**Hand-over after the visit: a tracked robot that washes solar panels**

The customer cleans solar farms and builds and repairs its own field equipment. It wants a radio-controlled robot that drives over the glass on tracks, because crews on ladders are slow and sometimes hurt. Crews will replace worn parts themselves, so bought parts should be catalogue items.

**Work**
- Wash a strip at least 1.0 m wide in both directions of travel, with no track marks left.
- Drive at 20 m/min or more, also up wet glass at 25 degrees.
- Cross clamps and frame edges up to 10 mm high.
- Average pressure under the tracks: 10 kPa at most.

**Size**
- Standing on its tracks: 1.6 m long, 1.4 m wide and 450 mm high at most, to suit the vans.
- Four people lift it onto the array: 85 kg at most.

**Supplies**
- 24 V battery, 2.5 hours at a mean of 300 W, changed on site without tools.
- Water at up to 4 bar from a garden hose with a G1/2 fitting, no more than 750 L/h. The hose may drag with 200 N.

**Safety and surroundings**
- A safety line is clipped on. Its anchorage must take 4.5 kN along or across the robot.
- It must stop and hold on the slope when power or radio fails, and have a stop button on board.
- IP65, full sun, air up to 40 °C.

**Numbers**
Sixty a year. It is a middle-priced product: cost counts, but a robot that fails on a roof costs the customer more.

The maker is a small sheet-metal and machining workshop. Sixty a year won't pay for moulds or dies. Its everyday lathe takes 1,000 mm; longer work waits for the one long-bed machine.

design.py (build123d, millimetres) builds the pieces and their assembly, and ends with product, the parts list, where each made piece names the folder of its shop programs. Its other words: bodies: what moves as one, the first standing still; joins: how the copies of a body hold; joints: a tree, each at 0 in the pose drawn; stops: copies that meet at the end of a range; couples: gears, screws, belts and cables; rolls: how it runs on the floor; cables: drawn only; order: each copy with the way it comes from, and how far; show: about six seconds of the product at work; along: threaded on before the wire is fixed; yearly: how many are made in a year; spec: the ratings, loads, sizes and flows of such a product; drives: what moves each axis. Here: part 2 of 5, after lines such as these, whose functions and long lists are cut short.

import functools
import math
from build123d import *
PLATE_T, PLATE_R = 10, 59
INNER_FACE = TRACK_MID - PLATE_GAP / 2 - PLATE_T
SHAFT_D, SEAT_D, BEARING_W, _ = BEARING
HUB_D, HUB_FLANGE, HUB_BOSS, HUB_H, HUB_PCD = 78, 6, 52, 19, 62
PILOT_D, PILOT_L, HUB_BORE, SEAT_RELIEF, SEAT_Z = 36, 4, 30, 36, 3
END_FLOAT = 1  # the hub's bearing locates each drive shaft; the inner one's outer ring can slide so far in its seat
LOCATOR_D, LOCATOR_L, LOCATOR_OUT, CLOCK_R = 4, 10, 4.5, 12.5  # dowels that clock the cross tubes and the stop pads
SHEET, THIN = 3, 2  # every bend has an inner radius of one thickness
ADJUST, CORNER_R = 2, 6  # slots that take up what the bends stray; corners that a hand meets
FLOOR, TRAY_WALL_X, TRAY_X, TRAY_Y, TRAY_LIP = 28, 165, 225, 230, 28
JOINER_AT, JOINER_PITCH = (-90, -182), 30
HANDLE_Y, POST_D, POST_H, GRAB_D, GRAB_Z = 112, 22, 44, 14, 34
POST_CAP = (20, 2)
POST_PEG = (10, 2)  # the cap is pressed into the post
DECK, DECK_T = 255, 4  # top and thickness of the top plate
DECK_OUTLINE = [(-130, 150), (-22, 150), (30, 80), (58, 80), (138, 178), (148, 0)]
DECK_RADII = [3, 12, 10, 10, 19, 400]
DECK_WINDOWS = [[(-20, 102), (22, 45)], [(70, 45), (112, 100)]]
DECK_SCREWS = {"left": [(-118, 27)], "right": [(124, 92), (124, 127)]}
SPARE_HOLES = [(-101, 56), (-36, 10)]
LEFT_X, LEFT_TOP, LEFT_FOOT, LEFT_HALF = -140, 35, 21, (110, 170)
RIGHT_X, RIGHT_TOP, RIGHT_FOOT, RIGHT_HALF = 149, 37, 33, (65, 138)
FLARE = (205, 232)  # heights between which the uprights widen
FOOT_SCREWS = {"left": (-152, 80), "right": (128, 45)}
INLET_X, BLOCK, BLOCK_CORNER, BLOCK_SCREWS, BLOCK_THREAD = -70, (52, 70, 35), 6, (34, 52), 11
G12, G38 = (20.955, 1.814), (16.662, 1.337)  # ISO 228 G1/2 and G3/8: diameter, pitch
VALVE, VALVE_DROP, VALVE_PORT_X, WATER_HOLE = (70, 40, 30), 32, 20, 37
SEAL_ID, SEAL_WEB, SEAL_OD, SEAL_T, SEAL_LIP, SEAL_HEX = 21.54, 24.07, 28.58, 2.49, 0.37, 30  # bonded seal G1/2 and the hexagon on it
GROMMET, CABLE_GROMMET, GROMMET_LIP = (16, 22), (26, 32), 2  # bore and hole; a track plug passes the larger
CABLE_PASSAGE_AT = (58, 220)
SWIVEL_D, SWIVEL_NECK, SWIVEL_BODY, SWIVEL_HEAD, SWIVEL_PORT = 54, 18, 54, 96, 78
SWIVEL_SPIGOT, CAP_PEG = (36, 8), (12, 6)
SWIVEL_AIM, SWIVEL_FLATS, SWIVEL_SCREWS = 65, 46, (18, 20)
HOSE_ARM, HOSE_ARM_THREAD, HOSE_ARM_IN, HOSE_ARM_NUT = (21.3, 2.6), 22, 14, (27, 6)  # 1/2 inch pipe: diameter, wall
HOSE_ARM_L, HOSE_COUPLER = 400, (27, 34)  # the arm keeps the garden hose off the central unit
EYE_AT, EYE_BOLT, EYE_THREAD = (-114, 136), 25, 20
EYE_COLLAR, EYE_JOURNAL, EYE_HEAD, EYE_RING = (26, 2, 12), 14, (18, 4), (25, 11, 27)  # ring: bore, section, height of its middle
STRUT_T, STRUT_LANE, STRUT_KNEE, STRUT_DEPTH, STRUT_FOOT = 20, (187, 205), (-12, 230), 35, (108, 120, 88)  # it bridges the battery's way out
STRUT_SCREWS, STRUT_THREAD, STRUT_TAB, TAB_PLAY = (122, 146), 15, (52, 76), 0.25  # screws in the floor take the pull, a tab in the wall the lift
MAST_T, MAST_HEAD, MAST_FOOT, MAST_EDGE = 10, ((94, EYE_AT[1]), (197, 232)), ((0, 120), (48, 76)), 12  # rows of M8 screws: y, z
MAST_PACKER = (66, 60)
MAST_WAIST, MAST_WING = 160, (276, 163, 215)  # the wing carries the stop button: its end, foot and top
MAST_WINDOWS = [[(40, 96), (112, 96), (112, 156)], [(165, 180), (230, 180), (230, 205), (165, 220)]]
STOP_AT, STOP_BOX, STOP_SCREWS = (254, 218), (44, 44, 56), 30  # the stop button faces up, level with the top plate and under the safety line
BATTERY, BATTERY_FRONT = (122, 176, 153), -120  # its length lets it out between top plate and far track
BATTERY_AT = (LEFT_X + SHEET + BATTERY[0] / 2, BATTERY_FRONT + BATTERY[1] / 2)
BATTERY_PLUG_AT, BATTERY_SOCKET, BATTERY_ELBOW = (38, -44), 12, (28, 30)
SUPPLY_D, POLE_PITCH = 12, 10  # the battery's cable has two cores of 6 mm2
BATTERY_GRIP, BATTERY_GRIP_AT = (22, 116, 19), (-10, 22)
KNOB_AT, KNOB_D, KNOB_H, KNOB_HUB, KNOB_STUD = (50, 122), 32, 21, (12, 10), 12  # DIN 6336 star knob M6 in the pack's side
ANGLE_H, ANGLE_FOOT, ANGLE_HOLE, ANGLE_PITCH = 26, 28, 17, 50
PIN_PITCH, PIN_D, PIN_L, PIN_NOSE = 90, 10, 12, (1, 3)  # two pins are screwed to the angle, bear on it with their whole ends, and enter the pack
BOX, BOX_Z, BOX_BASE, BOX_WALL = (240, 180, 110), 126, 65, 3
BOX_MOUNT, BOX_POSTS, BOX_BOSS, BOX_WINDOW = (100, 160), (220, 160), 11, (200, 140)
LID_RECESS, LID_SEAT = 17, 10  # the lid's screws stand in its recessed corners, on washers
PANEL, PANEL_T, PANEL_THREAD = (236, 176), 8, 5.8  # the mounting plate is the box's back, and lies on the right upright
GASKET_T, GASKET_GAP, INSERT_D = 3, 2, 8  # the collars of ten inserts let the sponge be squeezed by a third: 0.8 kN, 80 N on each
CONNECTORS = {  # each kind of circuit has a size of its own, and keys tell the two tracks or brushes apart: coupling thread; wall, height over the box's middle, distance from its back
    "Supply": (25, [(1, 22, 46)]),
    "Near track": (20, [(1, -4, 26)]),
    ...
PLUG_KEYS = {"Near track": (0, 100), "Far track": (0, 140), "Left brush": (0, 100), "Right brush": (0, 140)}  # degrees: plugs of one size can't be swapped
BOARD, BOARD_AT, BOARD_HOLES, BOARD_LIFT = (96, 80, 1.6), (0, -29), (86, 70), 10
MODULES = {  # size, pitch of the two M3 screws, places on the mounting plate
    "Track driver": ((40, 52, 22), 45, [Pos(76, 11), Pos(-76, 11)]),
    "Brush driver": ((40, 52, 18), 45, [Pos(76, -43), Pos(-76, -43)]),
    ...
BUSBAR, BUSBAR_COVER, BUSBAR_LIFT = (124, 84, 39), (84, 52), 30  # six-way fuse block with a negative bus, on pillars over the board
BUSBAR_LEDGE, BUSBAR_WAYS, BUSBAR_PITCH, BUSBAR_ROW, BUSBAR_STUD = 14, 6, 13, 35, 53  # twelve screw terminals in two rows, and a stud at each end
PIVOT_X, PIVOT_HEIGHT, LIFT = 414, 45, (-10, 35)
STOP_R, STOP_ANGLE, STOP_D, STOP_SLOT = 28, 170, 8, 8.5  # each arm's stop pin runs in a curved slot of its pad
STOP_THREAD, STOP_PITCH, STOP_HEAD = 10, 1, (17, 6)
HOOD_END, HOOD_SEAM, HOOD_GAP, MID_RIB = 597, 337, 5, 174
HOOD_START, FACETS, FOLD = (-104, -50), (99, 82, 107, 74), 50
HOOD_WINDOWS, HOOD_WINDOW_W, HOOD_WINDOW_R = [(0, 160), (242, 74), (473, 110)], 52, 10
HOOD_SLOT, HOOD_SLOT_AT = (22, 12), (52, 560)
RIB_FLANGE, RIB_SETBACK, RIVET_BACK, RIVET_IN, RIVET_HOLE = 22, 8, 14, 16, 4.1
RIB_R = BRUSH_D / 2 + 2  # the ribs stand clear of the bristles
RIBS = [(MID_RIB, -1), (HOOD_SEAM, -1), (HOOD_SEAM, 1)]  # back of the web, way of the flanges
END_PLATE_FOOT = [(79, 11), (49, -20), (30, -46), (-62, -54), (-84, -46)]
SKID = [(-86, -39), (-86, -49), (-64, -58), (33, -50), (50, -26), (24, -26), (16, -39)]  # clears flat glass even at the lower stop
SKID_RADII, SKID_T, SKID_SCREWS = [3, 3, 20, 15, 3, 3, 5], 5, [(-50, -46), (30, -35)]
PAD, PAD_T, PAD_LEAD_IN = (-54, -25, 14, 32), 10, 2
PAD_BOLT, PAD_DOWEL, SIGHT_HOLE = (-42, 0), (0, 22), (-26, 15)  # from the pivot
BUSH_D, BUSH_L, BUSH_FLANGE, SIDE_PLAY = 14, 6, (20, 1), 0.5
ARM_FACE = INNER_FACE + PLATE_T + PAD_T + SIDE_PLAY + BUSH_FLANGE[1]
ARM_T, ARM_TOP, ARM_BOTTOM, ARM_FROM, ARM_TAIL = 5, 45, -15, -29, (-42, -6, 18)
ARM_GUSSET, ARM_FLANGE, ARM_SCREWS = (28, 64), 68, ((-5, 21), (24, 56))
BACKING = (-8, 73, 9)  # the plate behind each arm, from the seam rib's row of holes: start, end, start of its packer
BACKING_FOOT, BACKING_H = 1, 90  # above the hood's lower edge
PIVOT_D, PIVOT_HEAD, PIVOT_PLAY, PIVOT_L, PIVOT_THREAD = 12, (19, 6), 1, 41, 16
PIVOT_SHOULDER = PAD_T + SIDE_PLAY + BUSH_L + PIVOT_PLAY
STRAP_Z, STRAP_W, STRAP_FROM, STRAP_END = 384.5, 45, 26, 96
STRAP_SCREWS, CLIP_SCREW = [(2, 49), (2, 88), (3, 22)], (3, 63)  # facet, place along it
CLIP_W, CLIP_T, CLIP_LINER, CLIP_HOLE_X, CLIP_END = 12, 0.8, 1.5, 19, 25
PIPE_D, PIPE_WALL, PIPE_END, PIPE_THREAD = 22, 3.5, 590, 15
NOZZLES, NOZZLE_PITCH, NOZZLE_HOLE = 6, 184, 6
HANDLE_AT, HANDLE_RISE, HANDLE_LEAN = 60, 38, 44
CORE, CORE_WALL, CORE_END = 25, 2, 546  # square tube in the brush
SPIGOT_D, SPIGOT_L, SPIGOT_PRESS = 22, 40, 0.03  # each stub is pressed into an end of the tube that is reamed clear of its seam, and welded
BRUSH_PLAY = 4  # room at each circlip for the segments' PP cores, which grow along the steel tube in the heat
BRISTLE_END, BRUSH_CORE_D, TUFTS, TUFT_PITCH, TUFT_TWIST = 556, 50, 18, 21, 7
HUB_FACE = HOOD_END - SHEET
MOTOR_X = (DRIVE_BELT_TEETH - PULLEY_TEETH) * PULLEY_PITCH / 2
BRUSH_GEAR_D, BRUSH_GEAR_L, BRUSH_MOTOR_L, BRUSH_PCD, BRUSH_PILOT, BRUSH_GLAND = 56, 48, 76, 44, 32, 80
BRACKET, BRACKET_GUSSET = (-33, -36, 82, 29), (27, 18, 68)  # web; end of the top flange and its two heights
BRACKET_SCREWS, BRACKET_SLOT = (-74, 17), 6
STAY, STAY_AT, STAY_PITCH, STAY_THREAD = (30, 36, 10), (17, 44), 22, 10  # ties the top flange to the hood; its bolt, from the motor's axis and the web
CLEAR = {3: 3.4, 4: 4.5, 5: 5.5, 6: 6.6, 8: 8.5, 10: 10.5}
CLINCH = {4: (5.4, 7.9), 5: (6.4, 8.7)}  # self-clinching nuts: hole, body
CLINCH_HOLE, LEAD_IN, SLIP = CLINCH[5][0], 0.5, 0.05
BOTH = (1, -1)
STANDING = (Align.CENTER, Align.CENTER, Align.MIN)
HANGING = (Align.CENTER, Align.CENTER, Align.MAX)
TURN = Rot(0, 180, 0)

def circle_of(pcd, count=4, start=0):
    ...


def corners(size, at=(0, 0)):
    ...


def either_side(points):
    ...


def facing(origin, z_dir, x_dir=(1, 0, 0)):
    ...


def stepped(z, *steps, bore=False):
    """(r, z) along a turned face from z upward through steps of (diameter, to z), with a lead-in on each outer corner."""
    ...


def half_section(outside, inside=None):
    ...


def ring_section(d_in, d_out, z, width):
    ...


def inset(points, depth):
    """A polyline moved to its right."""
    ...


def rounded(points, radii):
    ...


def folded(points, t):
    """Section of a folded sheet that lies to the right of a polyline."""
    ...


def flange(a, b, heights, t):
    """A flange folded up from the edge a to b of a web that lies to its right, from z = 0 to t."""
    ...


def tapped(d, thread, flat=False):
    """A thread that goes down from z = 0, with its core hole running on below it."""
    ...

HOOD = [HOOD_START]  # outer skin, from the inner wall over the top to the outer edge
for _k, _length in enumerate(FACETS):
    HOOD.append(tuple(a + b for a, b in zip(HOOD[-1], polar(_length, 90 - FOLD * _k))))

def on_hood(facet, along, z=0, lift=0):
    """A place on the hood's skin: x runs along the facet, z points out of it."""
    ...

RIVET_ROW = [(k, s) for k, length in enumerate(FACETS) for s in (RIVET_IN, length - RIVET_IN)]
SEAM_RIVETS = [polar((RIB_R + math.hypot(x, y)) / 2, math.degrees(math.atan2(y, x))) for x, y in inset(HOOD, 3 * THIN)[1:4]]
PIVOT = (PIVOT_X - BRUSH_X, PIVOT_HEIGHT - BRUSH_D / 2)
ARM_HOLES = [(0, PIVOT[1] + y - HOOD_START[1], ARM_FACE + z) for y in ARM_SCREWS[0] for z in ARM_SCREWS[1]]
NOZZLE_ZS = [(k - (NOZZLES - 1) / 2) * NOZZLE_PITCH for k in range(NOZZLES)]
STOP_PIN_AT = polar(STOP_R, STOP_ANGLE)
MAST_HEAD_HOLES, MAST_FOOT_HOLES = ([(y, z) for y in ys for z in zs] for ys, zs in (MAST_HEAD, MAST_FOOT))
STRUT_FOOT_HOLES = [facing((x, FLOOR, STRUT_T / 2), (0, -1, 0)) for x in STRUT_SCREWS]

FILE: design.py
def upright(section, half, side):
    """A folded wall that is narrow at its foot and wide under the top plate, with holes for clinch nuts in both flanges."""
    edge = [(half[0], 0), (half[0], FLARE[0]), (half[1], FLARE[1]), (half[1], DECK)]
    with BuildPart() as wall:
        with BuildSketch(Plane.XZ):
            add(folded(section, SHEET))
        extrude(amount=half[1], both=True)
        with BuildSketch(Plane.YZ):
            add(rounded(edge + [(-y, z) for y, z in edge[::-1]], [0, 15, 5, 0, 0, 5, 15, 0]))
        extrude(amount=TRAY_WALL_X, both=True, mode=Mode.INTERSECT)
        with Locations(*[(x, y, FLOOR) for x, y in either_side([FOOT_SCREWS[side]])], *[(x, y, DECK - DECK_T) for x, y in either_side(DECK_SCREWS[side])]):
            Cylinder(CLINCH_HOLE / 2, 4 * SHEET, mode=Mode.SUBTRACT)
        tip = max(section[0], section[-1], key=lambda p: p[1])
        fillet([wall.edges().filter_by(Axis.Z).sort_by_distance((tip[0], s * half[1], tip[1]))[0] for s in BOTH], CORNER_R)
    return wall.part


HOSE_PASSAGE = facing((LEFT_X, 0, DECK - VALVE_DROP), (1, 0, 0), (0, 1, 0))
CABLE_PASSAGE = facing((LEFT_X, *CABLE_PASSAGE_AT), (1, 0, 0), (0, 1, 0))
BATTERY_PLACE = Pos(*BATTERY_AT, FLOOR)
BATTERY_INSERT = facing((-BATTERY[0] / 2, *KNOB_AT), (-1, 0, 0), (0, 1, 0))


def make_left_upright():
    foot, top = FLOOR + SHEET, DECK - DECK_T
    with BuildPart() as wall:
        add(upright([(LEFT_X - LEFT_FOOT, foot), (LEFT_X, foot), (LEFT_X, top), (LEFT_X + LEFT_TOP, top)], LEFT_HALF, "left"))
        for place, d in ((HOSE_PASSAGE, GROMMET[1]), (CABLE_PASSAGE, CABLE_GROMMET[1]), (BATTERY_PLACE * BATTERY_INSERT, CLEAR[8])):
            with Locations(place):
                Cylinder(d / 2, 4 * SHEET, mode=Mode.SUBTRACT)
        with Locations(*[facing((LEFT_X, *at), (1, 0, 0), (0, 1, 0)) for at in MAST_HEAD_HOLES]):
            Cylinder(CLEAR[8] / 2, 4 * SHEET, mode=Mode.SUBTRACT)
        with Locations((*EYE_AT, top)):
            Hole(CLEAR[10] / 2, SHEET)
    return wall.part


def make_grommet(bore, hole):
    rim = hole + 2 * GROMMET_LIP
    with BuildPart() as grommet:
        revolve(half_section(stepped(-GROMMET_LIP, (rim, 0), (hole, SHEET), (rim, SHEET + GROMMET_LIP)),
                             stepped(-GROMMET_LIP, (bore, SHEET + GROMMET_LIP), bore=True)), Axis.Z)
    return grommet.part


BOX_FRAME = facing((RIGHT_X - SHEET, 0, BOX_Z), (-1, 0, 0), (0, -1, 0))


def make_right_upright():
    top = DECK - DECK_T
    with BuildPart() as wall:
        add(upright([(RIGHT_X - RIGHT_TOP, top), (RIGHT_X, top), (RIGHT_X, FLOOR), (RIGHT_X - RIGHT_FOOT, FLOOR)], RIGHT_HALF, "right"))
        with Locations(*[BOX_FRAME * Pos(*p) for p in corners(BOX_MOUNT)]):
            Cylinder(CLEAR[5] / 2, 4 * SHEET, mode=Mode.SUBTRACT)
    return wall.part


def make_top_plate():
    with BuildPart() as plate:
        with BuildSketch():
            add(rounded(DECK_OUTLINE + [(x, -y) for x, y in DECK_OUTLINE[-2::-1]], DECK_RADII + DECK_RADII[-2::-1]))
            for window in DECK_WINDOWS:
                add(rounded(window + [(x, -y) for x, y in window[::-1]], [3] * 4), mode=Mode.SUBTRACT)
            with Locations(*either_side(DECK_SCREWS["left"] + DECK_SCREWS["right"]), *corners(BLOCK_SCREWS, (INLET_X, 0))):
                Circle(CLEAR[5] / 2, mode=Mode.SUBTRACT)
            with Locations((INLET_X, 0)):
                Circle(WATER_HOLE / 2, mode=Mode.SUBTRACT)
            with Locations(*either_side(SPARE_HOLES)):
                Circle(CLEAR[4] / 2, mode=Mode.SUBTRACT)
            with Locations(EYE_AT):
                Circle(CLEAR[10] / 2, mode=Mode.SUBTRACT)
        extrude(amount=DECK_T)
    return plate.part


STRUT_TOP = DECK - DECK_T - SHEET
STRUT_EYE_HOLE = facing((EYE_AT[0], STRUT_TOP, STRUT_T / 2), (0, 1, 0))
STRUT_HEAD_HOLES = [(facing((LEFT_X + step, z, STRUT_T / 2), (-1, 0, 0), (0, 1, 0)), STRUT_THREAD + 2 - step) for step, z in zip((0, SHEET), MAST_HEAD[1])]


def strut_blank():
    """x runs along the robot, y up. Its head lies in the left upright's fold, its foot in the tray's."""
    (low, high), (knee_x, knee_z), (toe, ankle, heel) = STRUT_LANE, STRUT_KNEE, STRUT_FOOT
    web, wall, corner, tip = LEFT_X + SHEET, TRAY_WALL_X, SHEET + 1, LEFT_X + LEFT_TOP
    slope = (knee_z - heel) / (ankle - knee_x)
    under = knee_z - STRUT_DEPTH
    head = [(tip - 8, low), (LEFT_X, low), (LEFT_X, high), (web, high), (web, STRUT_TOP - corner), (web + corner, STRUT_TOP), (tip, STRUT_TOP)]
    tab = [(wall, STRUT_TAB[1]), (wall + SHEET, STRUT_TAB[1]), (wall + SHEET, STRUT_TAB[0]), (wall, STRUT_TAB[0])]
    foot = [(wall, FLOOR + corner), (wall - corner, FLOOR), (toe, FLOOR)]
    eased = {head[0]: 3, STRUT_KNEE: 40, (ankle, heel): 10, (wall, heel): 3}
    belly = {(toe, under - slope * (toe - knee_x)): 20, (knee_x + (under - high) / slope, high): 15, (tip, high): 10}
    outline = [*head, STRUT_KNEE, (ankle, heel), (wall, heel), *tab, *foot, *belly]
    return rounded(outline, [(eased | belly).get(p, 0) for p in outline])


def make_tether_strut():
    with BuildPart() as strut:
        extrude(strut_blank(), STRUT_T)
        with Locations(STRUT_EYE_HOLE):
            add(tapped(10, EYE_THREAD), mode=Mode.SUBTRACT)
        for place, deep in STRUT_HEAD_HOLES + [(hole, STRUT_THREAD) for hole in STRUT_FOOT_HOLES]:
            with Locations(place):
                add(tapped(8, deep), mode=Mode.SUBTRACT)
    return strut.part


MAST_PACKER_T = TRAY_WALL_X + LEFT_X - MAST_T
STOP_HOLES = [(STOP_AT[0], STOP_AT[1] - STOP_BOX[2] / 2 + s * STOP_SCREWS / 2) for s in BOTH]


def mast_blank():
    """x runs across the robot, y up."""
    (toe, heel), (sole, ankle), (near, far), (_, top) = [(a - MAST_EDGE, b + MAST_EDGE) for a, b in (*MAST_FOOT, *MAST_HEAD)]
    end, low, high = MAST_WING
    outline = [(toe, sole), (heel, sole), (heel, low), (end, low), (end, high), (far, top), (near, top), (near, MAST_WAIST), (toe, ankle)]
    with BuildSketch() as blank:
        add(rounded(outline, [CORNER_R] * len(outline)))
        for window in MAST_WINDOWS:
            add(rounded(window, [CORNER_R] * len(window)), mode=Mode.SUBTRACT)
    return blank.sketch


def make_tether_mast():
    with BuildPart() as mast:
        extrude(mast_blank(), MAST_T)
        for d, places in ((CLEAR[8], MAST_HEAD_HOLES), (8, MAST_FOOT_HOLES), (CLEAR[4], STOP_HOLES)):
            with Locations(*places):
                Hole(d / 2)
    return mast.part


MAST_PACKER_AT = tuple(sum(row) / 2 for row in MAST_HEAD)


def make_mast_packer():
    with BuildPart() as packer:
        with Locations(MAST_PACKER_AT):
            Box(*MAST_PACKER, MAST_PACKER_T, align=STANDING)
        with Locations(*MAST_HEAD_HOLES):
            Hole(CLEAR[8] / 2)
    return packer.part


def make_tether_bolt():
    """Its flange is drawn tight on the top plate; the eye turns on its journal."""
    (d, base, top), (head_d, head_h) = EYE_COLLAR, EYE_HEAD
    with BuildPart() as bolt:
        revolve(half_section(stepped(-EYE_BOLT, (10, 0), (d, base), (EYE_JOURNAL, top), (head_d, top + head_h))), Axis.Z)
        with BuildSketch(Plane.XY.offset(top + head_h)):
            RegularPolygon(3, 6, major_radius=False)
        extrude(amount=-6, mode=Mode.SUBTRACT)
    return bolt.part


def make_tether_eye():
    (d, base, top), (bore, section, height) = EYE_COLLAR, EYE_RING
    with BuildPart() as eye:
        with Locations(facing((0, 0, height), (1, 0, 0), (0, 1, 0))):
            Torus((bore + section) / 2, section / 2)
        with Locations((0, 0, base + SLIP)):
            Cylinder(d / 2, top - base - 2 * SLIP, align=STANDING)
        with Locations((0, 0, top - SLIP)):
            Cylinder(EYE_HEAD[0] / 2 + 0.3, height - top, align=STANDING, mode=Mode.SUBTRACT)
        Cylinder(EYE_JOURNAL / 2 + SLIP, top, align=STANDING, mode=Mode.SUBTRACT)
    return eye.part


ANGLE_PINS = [facing((s * PIN_PITCH / 2, SHEET, ANGLE_HOLE), (0, 1, 0)) for s in BOTH]


def make_battery_angle():
    with BuildPart() as angle:
        with BuildSketch(Plane.YZ):
            add(folded([(ANGLE_FOOT, 0), (0, 0), (0, ANGLE_H)], SHEET))
        extrude(amount=BATTERY[0] / 2, both=True)
        fillet(angle.edges().filter_by(Axis.Y).group_by(Axis.Z)[-1], CORNER_R)
        with BuildSketch():
            with Locations(*[(s * ANGLE_PITCH / 2, ANGLE_HOLE) for s in BOTH]):
                SlotCenterToCenter(ADJUST, CLEAR[5], rotation=90)
        extrude(amount=SHEET, mode=Mode.SUBTRACT)
        with Locations(*ANGLE_PINS):
            Hole(CLEAR[5] / 2)
    return angle.part


PIN_PROFILE = stepped(0, (PIN_D, PIN_L))[:2] + [(PIN_D / 2, PIN_L - PIN_NOSE[1]), (PIN_D / 2 - PIN_NOSE[0], PIN_L)]


def make_battery_pin():
    with BuildPart() as pin:
        revolve(half_section(PIN_PROFILE), Axis.Z)
        Hole(5 / 2)
    return pin.part


def make_inlet_block():
    with BuildPart() as block:
        Box(*BLOCK, align=STANDING)
        chamfer(block.edges().filter_by(Axis.Z), BLOCK_CORNER)
        Hole(G12[0] / 2)  # G1/2 from both ends
        with Locations(*[Pos(*p) * TURN for p in corners(BLOCK_SCREWS)]):
            add(tapped(5, BLOCK_THREAD), mode=Mode.SUBTRACT)
    return block.part


def make_seal_ring():
    with BuildPart() as ring:
        revolve(ring_section(SEAL_WEB, SEAL_OD, 0, SEAL_T), Axis.Z)
    return ring.part


def make_seal_lip():
    """As it is before the ring's two faces squeeze it."""
    r, wide = SEAL_ID / 2, (SEAL_WEB - SEAL_ID) / 2
    under = [(r, 0.3 * SEAL_T), (r + wide / 4, -SEAL_LIP), (r + wide / 2, -SEAL_LIP), (r + wide, 0)]
    with BuildPart() as lip:
        revolve(half_section(under, [(x, SEAL_T - z) for x, z in under]), Axis.Z)
    return lip.part


def make_swivel_stem():
    with BuildPart() as stem:
        revolve(half_section(stepped(-12, (G12[0], SEAL_T + 1), (24, SWIVEL_NECK - 0.2), (20, SWIVEL_BODY + SWIVEL_SPIGOT[1] - 0.2))), Axis.Z)
        with BuildSketch(Plane.XY.offset(SEAL_T)):
            RegularPolygon(SEAL_HEX / 2, 6, major_radius=False)
        extrude(amount=8)
        Hole(6)
    return stem.part


def make_swivel_body():
    with BuildPart() as body:
        with BuildSketch(Plane.XY.offset(SWIVEL_NECK)):
            RegularPolygon(SWIVEL_D / 2 + 2, 6)
            Circle(SWIVEL_D / 2, mode=Mode.INTERSECT)
            Circle(20.1 / 2, mode=Mode.SUBTRACT)
        extrude(amount=SWIVEL_BODY - SWIVEL_NECK)
        revolve(ring_section(20.1, SWIVEL_SPIGOT[0] + 0.015, SWIVEL_BODY, SWIVEL_SPIGOT[1]), Axis.Z)
        with BuildSketch(facing((0, -SWIVEL_D / 2, (SWIVEL_NECK + SWIVEL_BODY) / 2), (0, -1, 0))):  # the grub screw that shuts the ball race
            Circle(4)
            Circle(3.4, mode=Mode.SUBTRACT)
            RegularPolygon(1.5, 6, major_radius=False)
        extrude(amount=-4, mode=Mode.SUBTRACT)
    return body.part


SWIVEL_TURN = Rot(0, 0, SWIVEL_AIM)
SWIVEL_MOUTH = SWIVEL_TURN * facing((SWIVEL_D / 2 + 2, 0, SWIVEL_PORT), (1, 0, 0), (0, 1, 0))
SWIVEL_FACES = [SWIVEL_TURN * facing((0, s * SWIVEL_FLATS / 2, SWIVEL_PORT), (0, s, 0)) for s in BOTH]


def make_swivel_head():
    with BuildPart() as head:
        with Locations((0, 0, SWIVEL_BODY)):
            Cylinder(SWIVEL_D / 2, SWIVEL_HEAD - SWIVEL_BODY, align=STANDING)
        chamfer(head.edges().group_by(Axis.Z)[-1], 3)
        with BuildSketch(Plane.XY.offset(SWIVEL_BODY + 8)):  # spanner flats
            Circle(SWIVEL_D)
            Rectangle(2 * SWIVEL_D, SWIVEL_FLATS, rotation=SWIVEL_AIM, mode=Mode.SUBTRACT)
        extrude(amount=SWIVEL_HEAD, mode=Mode.SUBTRACT)
        with BuildSketch(*SWIVEL_FACES):  # a plug and four screw heads on each flat
            Circle(7)
            RegularPolygon(3, 6, major_radius=False, mode=Mode.SUBTRACT)
            with Locations(*corners(SWIVEL_SCREWS)):
                Circle(2.5)
        extrude(amount=2)
        with Locations(SWIVEL_MOUTH):
            Cylinder(14, 12, align=HANGING)
            Cylinder(G12[0] / 2, 15, align=HANGING, mode=Mode.SUBTRACT)  # G1/2 for the hose arm
            Cylinder(6, SWIVEL_D / 2 + 2, align=HANGING, mode=Mode.SUBTRACT)
        Cylinder(6, SWIVEL_PORT + 6, align=STANDING, mode=Mode.SUBTRACT)
        Cylinder(SWIVEL_SPIGOT[0] / 2, SWIVEL_BODY + SWIVEL_SPIGOT[1], align=STANDING, mode=Mode.SUBTRACT)
        with Locations((0, 0, SWIVEL_HEAD)):
            Hole(CAP_PEG[0] / 2, CAP_PEG[1] + 1)
    return head.part


def make_swivel_cap():
    with BuildPart() as cap:
        with Locations((0, 0, SWIVEL_HEAD)):
            Cylinder(10, 11, align=STANDING)
            Cylinder(CAP_PEG[0] / 2, CAP_PEG[1], align=HANGING)
        fillet(cap.edges().group_by(Axis.Z)[-1], 5)
    return cap.part


def make_hose_arm():
    """G1/2 at both ends."""
    d, wall = HOSE_ARM
    with BuildPart() as arm:
        revolve(half_section(stepped(0, (G12[0], HOSE_ARM_THREAD), (d, HOSE_ARM_L - HOSE_ARM_THREAD), (G12[0], HOSE_ARM_L))), Axis.Z)
        Hole(d / 2 - wall)
    return arm.part


def make_hose_arm_nut():
    with BuildPart() as nut:
        add(hexagon(*HOSE_ARM_NUT))
        Hole(G12[0] / 2)
    return nut.part


def make_hose_coupler():
    """The garden hose's G1/2 fitting screws into its open half."""
    d, length = HOSE_COUPLER
    with BuildPart() as coupler:
        revolve(half_section(stepped(0, (d, length)), stepped(0, (G12[0], length), bore=True)), Axis.Z)
    return coupler.part


VALVE_PORTS = [facing((-VALVE[0] / 2, 0, -VALVE_DROP), (-1, 0, 0), (0, 1, 0)), facing((VALVE_PORT_X, VALVE[1] / 2, -VALVE_DROP), (0, 1, 0))]


def make_water_valve():
    with BuildPart() as valve:
        with Locations((0, 0, -VALVE_DROP)):
            Box(*VALVE)
        with BuildSketch(Plane.XY.offset(-SEAL_T)):
            RegularPolygon(SEAL_HEX / 2, 6, major_radius=False)
        extrude(amount=-VALVE_DROP)
        revolve(half_section(stepped(-SEAL_T - 1, (G12[0], 12))), Axis.Z)
        with Locations((0, 0, -VALVE_DROP - 4)):
            Cylinder(6, 2 * VALVE_DROP, align=STANDING, mode=Mode.SUBTRACT)
        for port, reach in zip(VALVE_PORTS, (VALVE[0] / 2 + VALVE_PORT_X + 4, VALVE[1] / 2 + 4)):
            with Locations(port):
                Cylinder(G38[0] / 2, 10, align=HANGING, mode=Mode.SUBTRACT)
                Cylinder(4.5, reach, align=HANGING, mode=Mode.SUBTRACT)
    return valve.part


def make_valve_coil():
    with BuildPart() as coil:
        Box(30, 28, 36, align=STANDING)
        fillet(coil.edges().filter_by(Axis.Z), 4)
        Cylinder(5, 40, align=STANDING)
    return coil.part


ANGLE_PLACE = Rot(0, 0, 180) * Pos(0, BATTERY[1] / 2)
SUPPLY_THREAD = CONNECTORS["Supply"][0]


def make_battery():
    wide, long, high = BATTERY_GRIP
    with BuildPart() as battery:
        Box(*BATTERY, align=STANDING)
        fillet(battery.edges().filter_by(Axis.Z), 6)
        fillet(battery.edges().group_by(Axis.Z)[-1], 3)
        with BuildSketch(Plane.XY.offset(BATTERY[2] - 22)):  # joint of the case's lid
            Rectangle(BATTERY[0] + 2, BATTERY[1] + 2)
            RectangleRounded(BATTERY[0] - 2, BATTERY[1] - 2, 5, mode=Mode.SUBTRACT)
        extrude(amount=1, mode=Mode.SUBTRACT)
        with BuildSketch(facing((*BATTERY_GRIP_AT, BATTERY[2]), (1, 0, 0), (0, 1, 0))):  # carrying grip over a hollow for the fingers
            RectangleRounded(long, 2 * high, 12)
            RectangleRounded(long - 16, 2 * high - 12, 6, mode=Mode.SUBTRACT)
        extrude(amount=wide / 2, both=True)
        with BuildSketch(facing((*BATTERY_GRIP_AT, BATTERY[2]), (1, 0, 0), (0, 1, 0))):
            RectangleRounded(long - 16, 2 * high - 12, 6)
        extrude(amount=1.4 * wide, both=True, mode=Mode.SUBTRACT)
        with Locations((BATTERY_PLUG_AT[0], -BATTERY[1] / 2 + 18, BATTERY[2])):
            Cylinder(9, 5, align=STANDING)  # isolator button
        with Locations((*BATTERY_PLUG_AT, BATTERY[2])):
            Cylinder(SUPPLY_THREAD / 2 + 3, 3, align=STANDING)
            Cylinder(SUPPLY_THREAD / 2, BATTERY_SOCKET, align=STANDING)
        with Locations(BATTERY_INSERT):
            Hole(6 / 2, KNOB_STUD - 1)
        with Locations(*[ANGLE_PLACE * pin * Pos(0, 0, -SHEET) for pin in ANGLE_PINS]):
            CounterSinkHole(PIN_D / 2 + 0.3, PIN_D / 2 + 2, PIN_L + 1, 90)
    return battery.part


BATTERY_TAIL = facing((BATTERY_ELBOW[0], 0, BATTERY_ELBOW[1]), (1, 0, 0), (0, 1, 0))


def make_battery_plug():
    reach, height = BATTERY_ELBOW
    with BuildPart() as plug:
        with Locations((0, 0, 3)):
            Cylinder(SUPPLY_THREAD / 2 + 2, height + 8, align=STANDING)
        fillet(plug.edges().group_by(Axis.Z)[-1], 4)
        with Locations(BATTERY_TAIL):
            Cylinder(SUPPLY_D / 2 + 2.5, reach, align=HANGING)
            Cylinder(SUPPLY_D / 2, reach, align=HANGING, mode=Mode.SUBTRACT)
        Cylinder(SUPPLY_THREAD / 2, BATTERY_SOCKET + 0.5, align=STANDING, mode=Mode.SUBTRACT)
        Cylinder(SUPPLY_THREAD / 2 - 1, height + 7, align=STANDING, mode=Mode.SUBTRACT)  # room for the two cores
    return plug.part


def make_battery_knob():
    hub_d, hub_h = KNOB_HUB
    with BuildPart() as knob:
        with BuildSketch(Plane.XY.offset(hub_h)) as star:
            Circle(KNOB_D / 2)
            with PolarLocations(0.56 * KNOB_D, 7):
                Circle(0.15 * KNOB_D, mode=Mode.SUBTRACT)
            fillet(star.vertices(), 2)
        extrude(amount=KNOB_H - hub_h)
        fillet(knob.faces().sort_by(Axis.Z)[-1].edges(), 1)
        Cylinder(hub_d / 2, hub_h, align=STANDING)
        revolve(half_section(stepped(-KNOB_STUD, (6, 1))), Axis.Z)
    return knob.part


def make_lead_joiner():
    with BuildPart() as joiner:
        Box(52, 22, 16, align=STANDING)
        fillet(joiner.edges().filter_by(Axis.X).group_by(Axis.Z)[-1], 4)
        with Locations(*[(s * JOINER_PITCH / 2, 0) for s in BOTH]):
            Hole(4 / 2, 7)
    return joiner.part


def make_handle_post():
    with BuildPart() as post:
        Cylinder(POST_D / 2, POST_H, align=STANDING)
        fillet(post.edges().group_by(Axis.Z)[-1], 1)
        Hole(6 / 2, 11)
        with Locations((0, 0, POST_H)):
            Hole(POST_PEG[0] / 2, POST_PEG[1] + 0.5)
        with Locations(facing((0, 0, GRAB_Z), (0, -1, 0))):
            Cylinder(GRAB_D / 2, POST_D, align=STANDING, mode=Mode.SUBTRACT)
    return post.part


def make_post_cap():
    with BuildPart() as cap:
        with Locations((0, 0, POST_H)):
            Cylinder(POST_CAP[0] / 2, POST_CAP[1], align=STANDING)
            Cylinder(POST_PEG[0] / 2, POST_PEG[1], align=HANGING)
        fillet(cap.edges().group_by(Axis.Z)[-1], 1.5)
    return cap.part


def make_handle_bar():
    with BuildPart() as bar:
        with Locations(facing((0, 0, GRAB_Z), (0, 1, 0))):
            Cylinder(GRAB_D / 2, 2 * HANDLE_Y)
    return bar.part


# ---------------------------------------------------------------- control box: z runs from its back to its lid, +x is the near wall
def on_wall(side, y, z):
    return facing((side * BOX[0] / 2, y, z), (side, 0, 0), (0, 1, 0))


SOCKET_PLACES = {kind: [on_wall(*at) for at in places] for kind, (_, places) in CONNECTORS.items()}
SOCKET_HOLES = {kind: d - 3 for kind, (d, _) in CONNECTORS.items()}
SOCKET_BACK = 11
BOX_SIDES = [(s * BOX_POSTS[0] / 2, 0) for s in BOTH]
PANEL_SCREWS = corners(BOX_POSTS) + BOX_SIDES
BOX_INSERTS = corners(BOX_MOUNT) + PANEL_SCREWS


def box_shell(depth):
    with BuildPart() as shell:
        with BuildSketch():
            RectangleRounded(BOX[0], BOX[1], 10)
        extrude(amount=depth)
        fillet(shell.edges().group_by(Axis.Z)[0], 2.5)
        with BuildSketch(Plane.XY.offset(BOX_WALL)):
            RectangleRounded(BOX[0] - 2 * BOX_WALL, BOX[1] - 2 * BOX_WALL, 7)
            with Locations(*corners(BOX)):
                RectangleRounded(2 * (LID_RECESS + BOX_WALL), 2 * (LID_RECESS + BOX_WALL), 5 + BOX_WALL, mode=Mode.SUBTRACT)
        extrude(amount=depth, mode=Mode.SUBTRACT)
    return shell.part


def make_control_box():
    with BuildPart() as box:
        add(box_shell(BOX_BASE))
        with BuildSketch():  # the drivers stand in this window, on the mounting plate
            RectangleRounded(*BOX_WINDOW, 2)
        extrude(amount=BOX_WALL, mode=Mode.SUBTRACT)
        with Locations(*[(x, y, 1) for x, y in corners(BOX_MOUNT) + BOX_SIDES]):
            Cylinder(7.5, BOX_BOSS, align=STANDING)
        with Locations(*BOX_INSERTS):
            Cylinder(INSERT_D / 2, GASKET_GAP, align=HANGING)
        for d, z, deep, places in ((5, 0, BOX_BOSS - 2, BOX_INSERTS), (4, BOX_BASE, 12, corners(BOX_POSTS))):
            with Locations(*[(x, y, z) for x, y in places]):
                Hole(d / 2, deep)
        for kind, places in SOCKET_PLACES.items():
            with Locations(*places):
                Hole(SOCKET_HOLES[kind] / 2 + 0.1, 2 * BOX_WALL)
    return box.part

def make_box_lid():
    with BuildPart() as lid:
        add(box_shell(BOX[2] - BOX_BASE))
        chamfer(lid.faces().sort_by(Axis.Z)[-1].outer_wire().edges(), 0.8)
        with BuildSketch():
            with Locations(*corners(BOX)):
                RectangleRounded(2 * LID_RECESS, 2 * LID_RECESS, 5)
        extrude(amount=BOX[2] - BOX_BASE - LID_SEAT, mode=Mode.SUBTRACT)
        with Locations(*corners(BOX_POSTS)):
            Hole(CLEAR[4] / 2)
    return lid.part


def module_holes(name):
    _, pitch, places = MODULES[name]
    return [tuple((place * Pos(0, s * pitch / 2)).position)[:2] for place in places for s in BOTH]


MODULE_SCREWS = [p for name in MODULES for p in module_holes(name)]
STANDOFFS = corners(BOARD_HOLES, BOARD_AT)


def panel_blank():
    with BuildSketch() as blank:
        RectangleRounded(*PANEL, 8)
    return blank.sketch


def make_mounting_plate():
    """Leads the drivers' heat out of the box; its threads are blind, and keep the water out."""
    with BuildPart() as plate:
        extrude(panel_blank(), PANEL_T)
        with Locations(*BOX_INSERTS):
            Hole(CLEAR[5] / 2)
        with Locations(*[(x, y, PANEL_T) for x, y in MODULE_SCREWS + STANDOFFS]):
            add(tapped(3, PANEL_THREAD), mode=Mode.SUBTRACT)
    return plate.part


def make_box_gasket():
    """Closed-cell EPDM sponge, 60 kPa at a third of its thickness; as it is before the box squeezes it."""
    with BuildPart() as gasket:
        with BuildSketch():
            add(panel_blank())
            RectangleRounded(*BOX_WINDOW, 2, mode=Mode.SUBTRACT)
            with Locations(*BOX_INSERTS):
                Circle(INSERT_D / 2 + 0.5, mode=Mode.SUBTRACT)
        extrude(amount=GASKET_T)
    return gasket.part


def make_controller_board():
    with BuildPart() as board:
        Box(*BOARD, align=STANDING)
        with Locations(*corners(BOARD_HOLES)):
            Hole(3.2 / 2)
    return board.part


def make_module(name):
    """A potted unit on a flange, with its top stepped in."""
    (w, length, h), pitch, _ = MODULES[name]
    with BuildPart() as unit:
        Box(w, length, 3, align=STANDING)
        Box(w, length - 15, h - 4, align=STANDING)
        Box(w - 6, length - 21, h, align=STANDING)
        with Locations(*[(0, s * pitch / 2) for s in BOTH]):
            Hole(CLEAR[3] / 2)
    return unit.part


BUSBAR_SCREWS = [((k - (BUSBAR_WAYS - 1) / 2) * BUSBAR_PITCH, s * BUSBAR_ROW) for s in BOTH for k in range(BUSBAR_WAYS)]
BUSBAR_STUDS = [(s * BUSBAR_STUD, 0) for s in BOTH]
BUSBAR_SCREW_H, BUSBAR_STUD_H = 3, 10


def make_busbar():
    """The fuses lie under its cover, which faces the box's lid."""
    long, wide, high = BUSBAR
    with BuildPart() as block:
        Box(*BUSBAR_COVER, high, align=STANDING)
        fillet(block.edges().group_by(Axis.Z)[-1], 4)
        Box(long, wide, 3, align=STANDING)
        Box(long, BUSBAR_COVER[1], BUSBAR_LEDGE, align=STANDING)
        Box(BUSBAR_WAYS * BUSBAR_PITCH, wide, BUSBAR_LEDGE, align=STANDING)
        for d, height, places in ((8, BUSBAR_SCREW_H, BUSBAR_SCREWS), (9, BUSBAR_STUD_H, BUSBAR_STUDS)):
            with Locations(*[(x, y, BUSBAR_LEDGE) for x, y in places]):
                Cylinder(d / 2, height, align=STANDING)
        with Locations(*corners(BOARD_HOLES)):
            Hole(CLEAR[3] / 2)
    return block.part


def key_places(kind):
    return [Rot(0, 0, a) * Pos(0.35 * CONNECTORS[kind][0], 0) for a in PLUG_KEYS.get(kind, (0,))]


def make_socket(kind):
    d = CONNECTORS[kind][0]
    with BuildPart() as socket:
        revolve(half_section(stepped(-SOCKET_BACK, (SOCKET_HOLES[kind], 0), (d + 4, 3), (d, 12))), Axis.Z)
        with BuildSketch(Plane.XY.offset(3)):
            Circle(0.35 * d)
            with Locations(*key_places(kind)):
                Rectangle(3, 2, mode=Mode.SUBTRACT)  # key
        extrude(amount=9, mode=Mode.SUBTRACT)
    return socket.part


def make_socket_nut(kind):
    with BuildPart() as nut:
        with BuildSketch(Plane.XY.offset(-BOX_WALL)):
            RegularPolygon(SOCKET_HOLES[kind] / 2 + 2, 6, major_radius=False)
            Circle(SOCKET_HOLES[kind] / 2, mode=Mode.SUBTRACT)
        extrude(amount=-4)
    return nut.part


PLUG_L = 38


def make_plug(kind):
    d = CONNECTORS[kind][0]
    r = d / 2
    with BuildPart() as plug:
        revolve(half_section([(r + 2, 3), (r + 2, 16), (r - 0.5, 17), (r - 0.5, 30), (0.25 * d + 2, PLUG_L)], [(r, 3), (r, 12), (0, 12), (0, PLUG_L)]), Axis.Z)
        with BuildSketch(Plane.XY.offset(4)):
            Circle(0.35 * d - 0.1)
            with Locations(*key_places(kind)):
                Rectangle(3.2, 2.2, mode=Mode.SUBTRACT)
        extrude(amount=8)
    return plug.part


STOP_BACK = [facing((STOP_BOX[0] / 2, 0, z - STOP_AT[1]), (1, 0, 0), (0, 1, 0)) for _, z in STOP_HOLES]
STOP_GLAND = facing((0, -STOP_BOX[1] / 2 - 14, 16 - STOP_BOX[2]), (0, -1, 0))


def make_stop_button():
    """Sold in its sealed box, with a lead."""
    with BuildPart() as body:
        Box(*STOP_BOX, align=HANGING)
        fillet(body.edges().filter_by(Axis.Z), 4)
        with BuildSketch(Plane.XY.offset(-16)):  # joint of its lid
            Rectangle(STOP_BOX[0] + 2, STOP_BOX[1] + 2)
            RectangleRounded(STOP_BOX[0] - 1, STOP_BOX[1] - 1, 3.5, mode=Mode.SUBTRACT)
        extrude(amount=0.8, mode=Mode.SUBTRACT)
        Cylinder(29.5 / 2, 11, align=STANDING)
        fillet(body.edges().group_by(Axis.Z)[-1], 1.2)
        with Locations((0, 0, 11)):
            Hole(9.15, 6)
        with BuildSketch(STOP_GLAND):
            RegularPolygon(7.5, 6, major_radius=False)
        extrude(amount=-15)
        with Locations(*STOP_BACK):
            Hole(4 / 2, 8)
    return body.part


def make_stop_head():
    with BuildPart() as head:
        with Locations((0, 0, 20)):
            Cylinder(20, 19, align=STANDING)
        fillet(head.edges().group_by(Axis.Z)[-1], 9.5)
        fillet(head.edges().group_by(Axis.Z)[0], 1.5)
        with Locations((0, 0, 10)):
            Cylinder(9, 12, align=STANDING)
    return head.part


# ================================================================ brush unit
STAY_Y = BRACKET[3] + 2 * SHEET + STAY[2] / 2  # the middle of the stay, which lies on the motor bracket's top flange
STAY_Z = HOOD_END + SHEET - STAY_AT[1]
STAY_HOLES = [(0, STAY_Y - HOOD_START[1], STAY_Z + s * STAY_PITCH / 2) for s in BOTH]


def hood_section(z0, z1):
    here = lambda zs: [s * z for z in zs for s in BOTH if z0 < s * z < z1]
    with BuildPart() as hood:
        with BuildSketch(Plane.XY.offset(z0)):
            add(folded(HOOD, THIN))
        extrude(amount=z1 - z0)
        if z1 == HOOD_END:
            short = hood.edges().filter_by(lambda edge: abs(edge.length - THIN) < 1e-3)
            fillet([short.sort_by_distance((*HOOD[k], z1))[0] for k in (0, -1)], CORNER_R)
        for middle, length in HOOD_WINDOWS:  # each window lies over the highest fold
            for z in set(here([middle])):
                with BuildSketch(on_hood(1, FACETS[1], z), on_hood(2, 0, z)):
                    RectangleRounded(HOOD_WINDOW_W, length, HOOD_WINDOW_R)
                extrude(amount=2 * THIN, both=True, mode=Mode.SUBTRACT)
        for z in here([HOOD_SLOT_AT[1]]):
            with BuildSketch(on_hood(3, HOOD_SLOT_AT[0], z)):
                SlotOverall(*HOOD_SLOT, rotation=90)
            extrude(amount=-THIN, mode=Mode.SUBTRACT)
        rows = [back + way * RIVET_BACK for back, way in RIBS + [(HOOD_END, -1)]]
        holes = {CLEAR[4]: [on_hood(*at, z) for z in here(rows) for at in RIVET_ROW],
                 CLEAR[5]: [on_hood(k, s, z) for k, s, at in ARM_HOLES for z in here([at])],
                 CLEAR[6]: [on_hood(2, HANDLE_AT, z) for z in here([HANDLE_Y])],
                 CLINCH_HOLE: [on_hood(*at, z) for z in here([STRAP_Z]) for at in STRAP_SCREWS + [CLIP_SCREW]]}
        for d, places in holes.items():
            if places:
                with Locations(*places):
                    Hole(d / 2, 2 * THIN)
    return hood.part


def make_middle_hood():
    return hood_section(-HOOD_SEAM + HOOD_GAP / 2, HOOD_SEAM - HOOD_GAP / 2)


@functools.cache
def make_hose_end_hood():
    return hood_section(HOOD_SEAM + HOOD_GAP / 2, HOOD_END)


def mirrored(part):
    with BuildPart() as other:
        add(mirror(part, Plane.XY, mode=Mode.PRIVATE))
    return other.part


def make_motor_end_hood():
    with BuildPart() as hood:
        add(mirrored(make_hose_end_hood()))
        with Locations(*[on_hood(k, along, -z) for k, along, z in STAY_HOLES]):
            Hole(CLEAR[5] / 2, 2 * THIN)
    return hood.part


def bulkhead(t, foot, cutouts, hole):
    """A web inside the hood, with a flange and two holes under each facet."""
    depth = THIN + 2 * t
    edge = lambda k, s: tuple(on_hood(k, s, 0, -depth).position)[:2]
    top = [edge(0, RIB_SETBACK), *inset(HOOD, depth)[1:-1], edge(3, FACETS[3] - RIB_SETBACK)]
    with BuildPart() as rib:
        with BuildSketch():
            add(rounded(top + foot, [0] * len(top) + [6] * len(foot)))
            add(cutouts, mode=Mode.SUBTRACT)
        extrude(amount=t)
        for k, length in enumerate(FACETS):
            add(flange(edge(k, RIB_SETBACK), edge(k, length - RIB_SETBACK), (RIB_FLANGE, RIB_FLANGE), t))
        with Locations(*[on_hood(*at, RIVET_BACK) for at in RIVET_ROW]):
            Hole(hole / 2, THIN + t + 1)
    return rib.part


@functools.cache
def make_right_rib():
    with BuildSketch() as cutouts:
        Circle(RIB_R)
        Rectangle(2 * RIB_R, RIB_R, align=(Align.CENTER, Align.MAX))  # the roller drops out here
        with Locations(*SEAM_RIVETS):
            Circle(RIVET_HOLE / 2)
    return bulkhead(THIN, [(0, 0)], cutouts.sketch, RIVET_HOLE)


def make_left_rib():
    return mirrored(make_right_rib())


BRACKET_BOLTS = either_side([BRACKET_SCREWS])


def end_plate(bolts):
    with BuildSketch() as cutouts:
        Circle(PILOT_D / 2 + 0.1)
        with Locations(*circle_of(HUB_PCD)):
            Circle(CLEAR[5] / 2)
        with Locations(*SKID_SCREWS):
            Circle(CLEAR[4] / 2)
        for at in bolts:
            with Locations(at):
                Circle(CLEAR[6] / 2)
    return bulkhead(SHEET, END_PLATE_FOOT, cutouts.sketch, CLINCH[4][0])


def make_motor_end_plate():
    return end_plate(BRACKET_BOLTS)


def make_hose_end_plate():
    return mirrored(end_plate([]))


def make_skid():
    """Meets a frame or a module clamp before any metal does, and lifts the brush unit over it."""
    with BuildPart() as skid:
        extrude(rounded(SKID, SKID_RADII), SKID_T)
        with Locations(*SKID_SCREWS):
            Hole(CLEAR[4] / 2)
    return skid.part


ARM_BACK = HOOD_START[0] - PIVOT[0]


@functools.cache
def make_right_arm():
    """About the pivot. Its stop pin rests against the depth screw, and nothing keeps it from rising."""
    top, back = ARM_TOP - 2 * ARM_T, ARM_BACK - 2 * ARM_T
    tail, tail_low, tail_high = ARM_TAIL
    with BuildPart() as arm:
        with BuildSketch():
            add(rounded([(back, ARM_BOTTOM), (back, top), (ARM_FROM, top), (tail, tail_high), (tail, tail_low), (-BUSH_D, ARM_BOTTOM)], [0, 0, 0, 12, 8, 20]))
            Circle(BUSH_D / 2, mode=Mode.SUBTRACT)
            with Locations(STOP_PIN_AT):
                Circle(STOP_THREAD / 2, mode=Mode.SUBTRACT)
        extrude(amount=ARM_T)
        add(flange((ARM_FROM, top), (back - ARM_T, top), ARM_GUSSET, ARM_T))
        add(flange((back, top - ARM_T), (back, ARM_BOTTOM), (ARM_FLANGE, ARM_FLANGE), ARM_T))
        with BuildSketch(*[facing((ARM_BACK, y, z), (1, 0, 0), (0, 0, 1)) for y in ARM_SCREWS[0] for z in ARM_SCREWS[1]]):
            SlotCenterToCenter(ADJUST, CLEAR[5])  # sets the arms to the width of the chassis
        extrude(amount=-ARM_T, mode=Mode.SUBTRACT)
    return arm.part


def make_left_arm():
    return mirrored(make_right_arm())


SEAM_ROW = HOOD_SEAM + RIVET_BACK
BACKING_HOLES = {4: [(s, 0) for _, s in RIVET_ROW[:2]], 5: [(s, z - SEAM_ROW) for _, s, z in ARM_HOLES]}


def backing_blank(start=BACKING[0]):
    """x runs up the hood's inner wall, y along the brush."""
    with BuildSketch() as blank:
        with Locations((BACKING_FOOT, start)):
            RectangleRounded(BACKING_H, BACKING[1] - start, 4, align=Align.MIN)
    return blank.sketch


def make_backing_plate():
    """Takes the arm's screws, and leads their moment into the seam rib."""
    with BuildPart() as plate:
        extrude(backing_blank(), PLATE_T)
        for d, places in BACKING_HOLES.items():
            with Locations(*places):
                Hole(d / 2)
    return plate.part


def make_packer():
    """Fills the gap that the rib's flange leaves between hood and backing plate."""
    with BuildPart() as packer:
        extrude(backing_blank(BACKING[2]), THIN)
        with Locations(*BACKING_HOLES[5]):
            Hole(CLEAR[5] / 2)
    return packer.part


def pad_blank():
    """The ends of its slot are the arm's stops."""
    play = math.degrees((STOP_SLOT - STOP_D) / 2 / STOP_R)
    with BuildLine() as path:
        CenterArc((0, 0), STOP_R, STOP_ANGLE + LIFT[0] + play, LIFT[1] - LIFT[0] - 2 * play)
    with BuildSketch() as blank:
        with Locations(((PAD[0] + PAD[2]) / 2, (PAD[1] + PAD[3]) / 2)):
            RectangleRounded(PAD[2] - PAD[0], PAD[3] - PAD[1], 8)
        SlotArc(path.line.edge(), STOP_SLOT, mode=Mode.SUBTRACT)
    return blank.sketch


DEPTH_HOLE = facing((STOP_PIN_AT[0], PAD[3], PAD_T / 2), (0, 1, 0))
DEPTH_TIP = STOP_PIN_AT[1] + STOP_D / 2


def make_stop_pad():
    """Stays on the inner plate. Its front edge is bevelled on both faces, so that it serves either side."""
    front = PAD[2]
    with BuildPart() as pad:
        extrude(pad_blank(), PAD_T)
        for at, d in (((0, 0), PIVOT_D + 0.1), (PAD_BOLT, 8), (PAD_DOWEL, LOCATOR_D)):
            with Locations(at):
                Hole(d / 2)
        with Locations(DEPTH_HOLE):
            Hole(6 / 2, PAD[3] - STOP_PIN_AT[1])
        with BuildSketch(Plane.XZ):
            with Locations((front, 0), (front, PAD_T)):
                RegularPolygon(PAD_LEAD_IN, 4)
        extrude(amount=2 * PAD[3], both=True, mode=Mode.SUBTRACT)
    return pad.part


STOP_PIN_L = ARM_FACE + ARM_T - INNER_FACE - PLATE_T - 1.5
STOP_RELIEF = (8.5, 1.5)
STOP_PIN_PROFILE = stepped(-STOP_PIN_L, (STOP_D, -ARM_T - SIDE_PLAY), (STOP_THREAD, 0))[:-2] + [(STOP_THREAD / 2, 0)]


def make_stop_pin():
    with BuildPart() as pin:
        revolve(half_section(STOP_PIN_PROFILE), Axis.Z)
        revolve(ring_section(STOP_RELIEF[0], STOP_THREAD + 1, -STOP_RELIEF[1], STOP_RELIEF[1]), Axis.Z, mode=Mode.SUBTRACT)
        with BuildSketch():
            RegularPolygon(STOP_HEAD[0] / 2, 6, major_radius=False)
        extrude(amount=STOP_HEAD[1])
    return pin.part


PIVOT_PROFILE = stepped(-PIVOT_L, (8, -PIVOT_SHOULDER), (PIVOT_D - SLIP, 0))[:-2] + [((PIVOT_D - SLIP) / 2, 0)]


def make_pivot_pin():
    with BuildPart() as pin:
        revolve(half_section(PIVOT_PROFILE), Axis.Z)
        with BuildSketch():
            RegularPolygon(PIVOT_HEAD[0] / 2, 6, major_radius=False)
        extrude(amount=PIVOT_HEAD[1])
    return pin.part


def make_pivot_bush():
    r, (rim, t) = BUSH_D / 2, BUSH_FLANGE
    with BuildPart() as bush:
        revolve(half_section([(r - 0.4, t - BUSH_L), (r, t + 0.8 - BUSH_L), (r, 0), (rim / 2, 0), (rim / 2, t)], [(PIVOT_D / 2, t - BUSH_L), (PIVOT_D / 2, t)]), Axis.Z)
    return bush.part


STAY_BOLT = facing((STAY_AT[0], BRACKET[3] + 2 * SHEET, STAY_AT[1]), (0, 1, 0))


def make_motor_bracket():
    """About the motor's axis; its slots tension the belt."""
    x0, y0, x1, y1 = BRACKET
    with BuildPart() as bracket:
        with BuildSketch():
            add(rounded([(x0, y0), (x1, y0), (x1, y1), (x0, y1)], [8, 8, 8, 0]))
            Circle(BRUSH_PILOT / 2 + 0.1, mode=Mode.SUBTRACT)
            with Locations(*circle_of(BRUSH_PCD, 4, 45)):
                Circle(CLEAR[5] / 2, mode=Mode.SUBTRACT)
            with Locations(*[(MOTOR_X + x, y) for x, y in BRACKET_BOLTS]):
                SlotCenterToCenter(BRACKET_SLOT, CLEAR[6], mode=Mode.SUBTRACT)
        extrude(amount=SHEET)
        add(flange((x0, y1), (BRACKET_GUSSET[0], y1), BRACKET_GUSSET[1:], SHEET))
        with Locations(STAY_BOLT):
            Hole(CLINCH_HOLE / 2, SHEET)
    return bracket.part


STAY_BACK = MOTOR_X + HOOD_START[0] - STAY_AT[0]
STAY_SCREWS = [facing((STAY_BACK, s * STAY_PITCH / 2, STAY[2] / 2), (1, 0, 0), (0, 1, 0)) for s in BOTH]


def make_bracket_stay():
    """About its bolt. It takes the belt's tilting moment off the bracket's web, to the hood's wall under a fold: the pulley tilts under 0.2 degrees at peak torque."""
    with BuildPart() as stay:
        with Locations((STAY_BACK - STAY[0] / 2, 0)):
            Box(*STAY, align=STANDING)
        with BuildSketch():
            SlotCenterToCenter(BRACKET_SLOT, CLEAR[5])
        extrude(amount=STAY[2], mode=Mode.SUBTRACT)
        with Locations(*STAY_SCREWS):
            add(tapped(5, STAY_THREAD), mode=Mode.SUBTRACT)
    return stay.part


def make_pipe_strap():
    skin = inset([tuple(on_hood(2, STRAP_FROM).position)[:2], HOOD[3], tuple(on_hood(3, STRAP_END).position)[:2]], -THIN)
    with BuildPart() as strap:
        extrude(folded(skin, THIN), STRAP_W / 2, both=True)
        with Locations(*[on_hood(*at) for at in STRAP_SCREWS + [CLIP_SCREW]]):
            Hole(CLEAR[5] / 2, 2 * THIN)
    return strap.part


CLIP_AXIS = PIPE_D / 2 + CLIP_LINER + CLIP_T
PIPE_AT = tuple(on_hood(3, CLIP_SCREW[1] + CLIP_HOLE_X, 0, THIN + CLIP_AXIS).position)[:2]


def make_spray_pipe():
    with BuildPart() as pipe:
        Cylinder(PIPE_D / 2, 2 * PIPE_END)
        Hole(PIPE_D / 2 - PIPE_WALL)
        with Locations((0, 0, PIPE_END), (0, 0, -PIPE_END)):
            Hole(G38[0] / 2, PIPE_THREAD)  # G3/8
        with Locations(*[facing((0, 0, z), (1, 0, 0), (0, 1, 0)) for z in NOZZLE_ZS]):
            Cylinder(NOZZLE_HOLE / 2, PIPE_D, align=STANDING, mode=Mode.SUBTRACT)
    return pipe.part


def make_clip_band():
    r, b = PIPE_D / 2 + CLIP_LINER + CLIP_T / 2, 1.5 + CLIP_T / 2  # to the middle of the band: the loop, the upper leg's bend
    upper = 1.5 * CLIP_T + 0.02
    fall = math.degrees(math.asin((CLIP_AXIS - upper - b) / (r + b)))
    knee = (r + b) * math.cos(math.radians(fall))
    with BuildPart() as band:
        with BuildLine(Plane.XZ) as path:
            Line((CLIP_END, CLIP_T / 2), (0, CLIP_T / 2))
            CenterArc((0, CLIP_AXIS), r, -90, -270 - fall)
            CenterArc((knee, upper + b), b, 180 - fall, 90 + fall)
            Line((knee, upper), (CLIP_END, upper))
        with BuildSketch(Plane(origin=(CLIP_END, 0, CLIP_T / 2), x_dir=(0, 1, 0), z_dir=(-1, 0, 0))):
            Rectangle(CLIP_W, CLIP_T)
        sweep(path=path.line)
        with Locations((CLIP_HOLE_X, 0)):
            Hole(5.3 / 2, 4)
    return band.part


def make_clip_liner():
    with BuildPart() as liner:
        with BuildSketch(Plane.YZ):
            with Locations((0, CLIP_T + CLIP_LINER / 2)):
                Rectangle(CLIP_W + 2.4, CLIP_LINER)
        revolve(axis=Axis((0, 0, CLIP_AXIS), (0, 1, 0)), revolution_arc=300)
    return liner.part


NOZZLE_OUT = facing((0, 0, 0), (1, 0, 0), (0, 1, 0))
NOZZLE_BODY, NOZZLE_TIP = 28, 40
NOZZLE_CAP = NOZZLE_OUT * Pos(0, 0, NOZZLE_BODY + 5)  # the tip unscrews for cleaning


def make_nozzle_holder():
    with BuildPart() as holder:
        Cylinder(PIPE_D / 2 + 3, 18)
        with Locations((0, PIPE_D / 2 + 5, 0)):
            Box(10, 9, 12)  # lug of the clamping screw
        with Locations(NOZZLE_OUT):
            Cylinder(8, NOZZLE_BODY, align=STANDING)
            Cylinder(6, NOZZLE_BODY + 5, align=STANDING)
            Cylinder(NOZZLE_HOLE / 2, NOZZLE_TIP, align=STANDING, mode=Mode.SUBTRACT)
        Hole(PIPE_D / 2)
    return holder.part


def make_nozzle_tip():
    with BuildPart() as tip:
        with Locations(NOZZLE_OUT * Pos(0, 0, NOZZLE_BODY)):
            Cylinder(9.5, 7, align=STANDING)
            Cone(7, 5, NOZZLE_TIP - NOZZLE_BODY, align=STANDING)
            Cylinder(6, 5, align=STANDING, mode=Mode.SUBTRACT)
            Cylinder(NOZZLE_HOLE / 2, 8, align=STANDING, mode=Mode.SUBTRACT)
            Hole(0.6)
        with Locations(NOZZLE_OUT * Pos(0, 0, NOZZLE_TIP)):
            Box(1.4, 12, 4, mode=Mode.SUBTRACT)  # the slit spreads the fan along the brush
    return tip.part


HOSE_D, FITTING_H, ELBOW_AXIS, ELBOW_REACH = 12, 23, 18, 27
COLLET = (7.5, 6)  # radius and depth of the release collar in its fitting


def fitting_stud(height):
    with BuildPart() as stud:
        revolve(half_section(stepped(-8, (G38[0], 0), (19.8, height))), Axis.Z)
        with BuildSketch():
            RegularPolygon(10, 6, major_radius=False)
        extrude(amount=6)
        Hole(4.5)
    return stud.part


def make_hose_fitting():
    with BuildPart() as fitting:
        add(fitting_stud(FITTING_H))
        with Locations((0, 0, FITTING_H)):
            CounterBoreHole(HOSE_D / 2 + 0.1, *COLLET, 20)
    return fitting.part


ELBOW_MOUTH = facing((ELBOW_REACH, 0, ELBOW_AXIS), (1, 0, 0), (0, 1, 0))


def make_hose_elbow():
    with BuildPart() as elbow:
        add(fitting_stud(6))
        with Locations((0, 0, 6)):
            Cylinder(10, ELBOW_AXIS + 5, align=STANDING)
        fillet(elbow.edges().group_by(Axis.Z)[-1], 6)
        with Locations(ELBOW_MOUTH):
            Cylinder(9.5, ELBOW_REACH, align=HANGING)
            Cylinder(4.5, ELBOW_REACH, align=HANGING, mode=Mode.SUBTRACT)
            CounterBoreHole(HOSE_D / 2 + 0.1, *COLLET, 20)
        Cylinder(4.5, ELBOW_AXIS + 4.5, align=STANDING, mode=Mode.SUBTRACT)
    return elbow.part


def make_release_collar():
    with BuildPart() as collar:
        revolve(half_section([(COLLET[0], -COLLET[1]), (COLLET[0], 1.5), (10, 1.5), (10, 3)], [(HOSE_D / 2 + 0.1, -COLLET[1]), (HOSE_D / 2 + 0.1, 3)]), Axis.Z)
    return collar.part


def make_pipe_plug():
    with BuildPart() as plug:
        revolve(half_section(stepped(-12, (G38[0], 0), (22, 3))), Axis.Z)
        with BuildSketch(Plane.XY.offset(3)):
            RegularPolygon(4, 6, major_radius=False)
        extrude(amount=-7.5, mode=Mode.SUBTRACT)
    return plug.part


def make_handle_end():
    top, low, lean = HANDLE_RISE + 11, HANDLE_RISE - 11, -HANDLE_LEAN
    with BuildPart() as end:
        with BuildSketch(Plane.YZ):
            add(rounded([(14, 0), (14, 8), (lean + 22, top), (lean, top), (lean, low), (lean + 12, low), (-14, 8), (-14, 0)], [0, 10, 24, 0, 0, 8, 6, 0]))
        extrude(amount=11, both=True)
        sides = [e for face in end.faces().filter_by(Axis.X) for e in face.edges()]
        fillet([e for e in sides if e.center().Z > 0.1 and e.center().Y > lean + 0.1], 5)
        Hole(6 / 2, 12)
        with Locations(facing((0, lean, HANDLE_RISE), (0, 1, 0))):
            Hole(6, 10)
    return end.part


def make_handle_grip():
    with BuildPart() as grip:
        with Locations(facing((0, 0, HANDLE_RISE), (0, 1, 0))):
            Cylinder(10, 2 * (HANDLE_Y - HANDLE_LEAN))
            Cylinder(6, 2 * (HANDLE_Y - HANDLE_LEAN + 10))
    return grip.part


def across(z):
    return facing((0, 0, z), (0, 1, 0))


def make_brush_tube():
    with BuildPart() as tube:
        with BuildSketch():
            RectangleRounded(CORE, CORE, CORE_WALL + 1)
            RectangleRounded(CORE - 2 * CORE_WALL, CORE - 2 * CORE_WALL, 1, mode=Mode.SUBTRACT)
        extrude(amount=CORE_END, both=True)
        with Locations(Pos(0, 0, CORE_END), TURN * Pos(0, 0, CORE_END)):
            Hole(SPIGOT_D / 2, SPIGOT_L + 2)
    return tube.part


STUB_SEAT = HUB_FACE - SEAT_Z - BEARING_W - CORE_END  # places along the stubs, from the tube's end
IDLE_SEAT = STUB_SEAT - END_FLOAT  # the drive's bearing locates the brush; the idle one's outer ring slides in its hub
IDLE_END = IDLE_SEAT + BEARING_W - LEAD_IN
STUB_CLIP = BRISTLE_END + BRUSH_PLAY - CORE_END
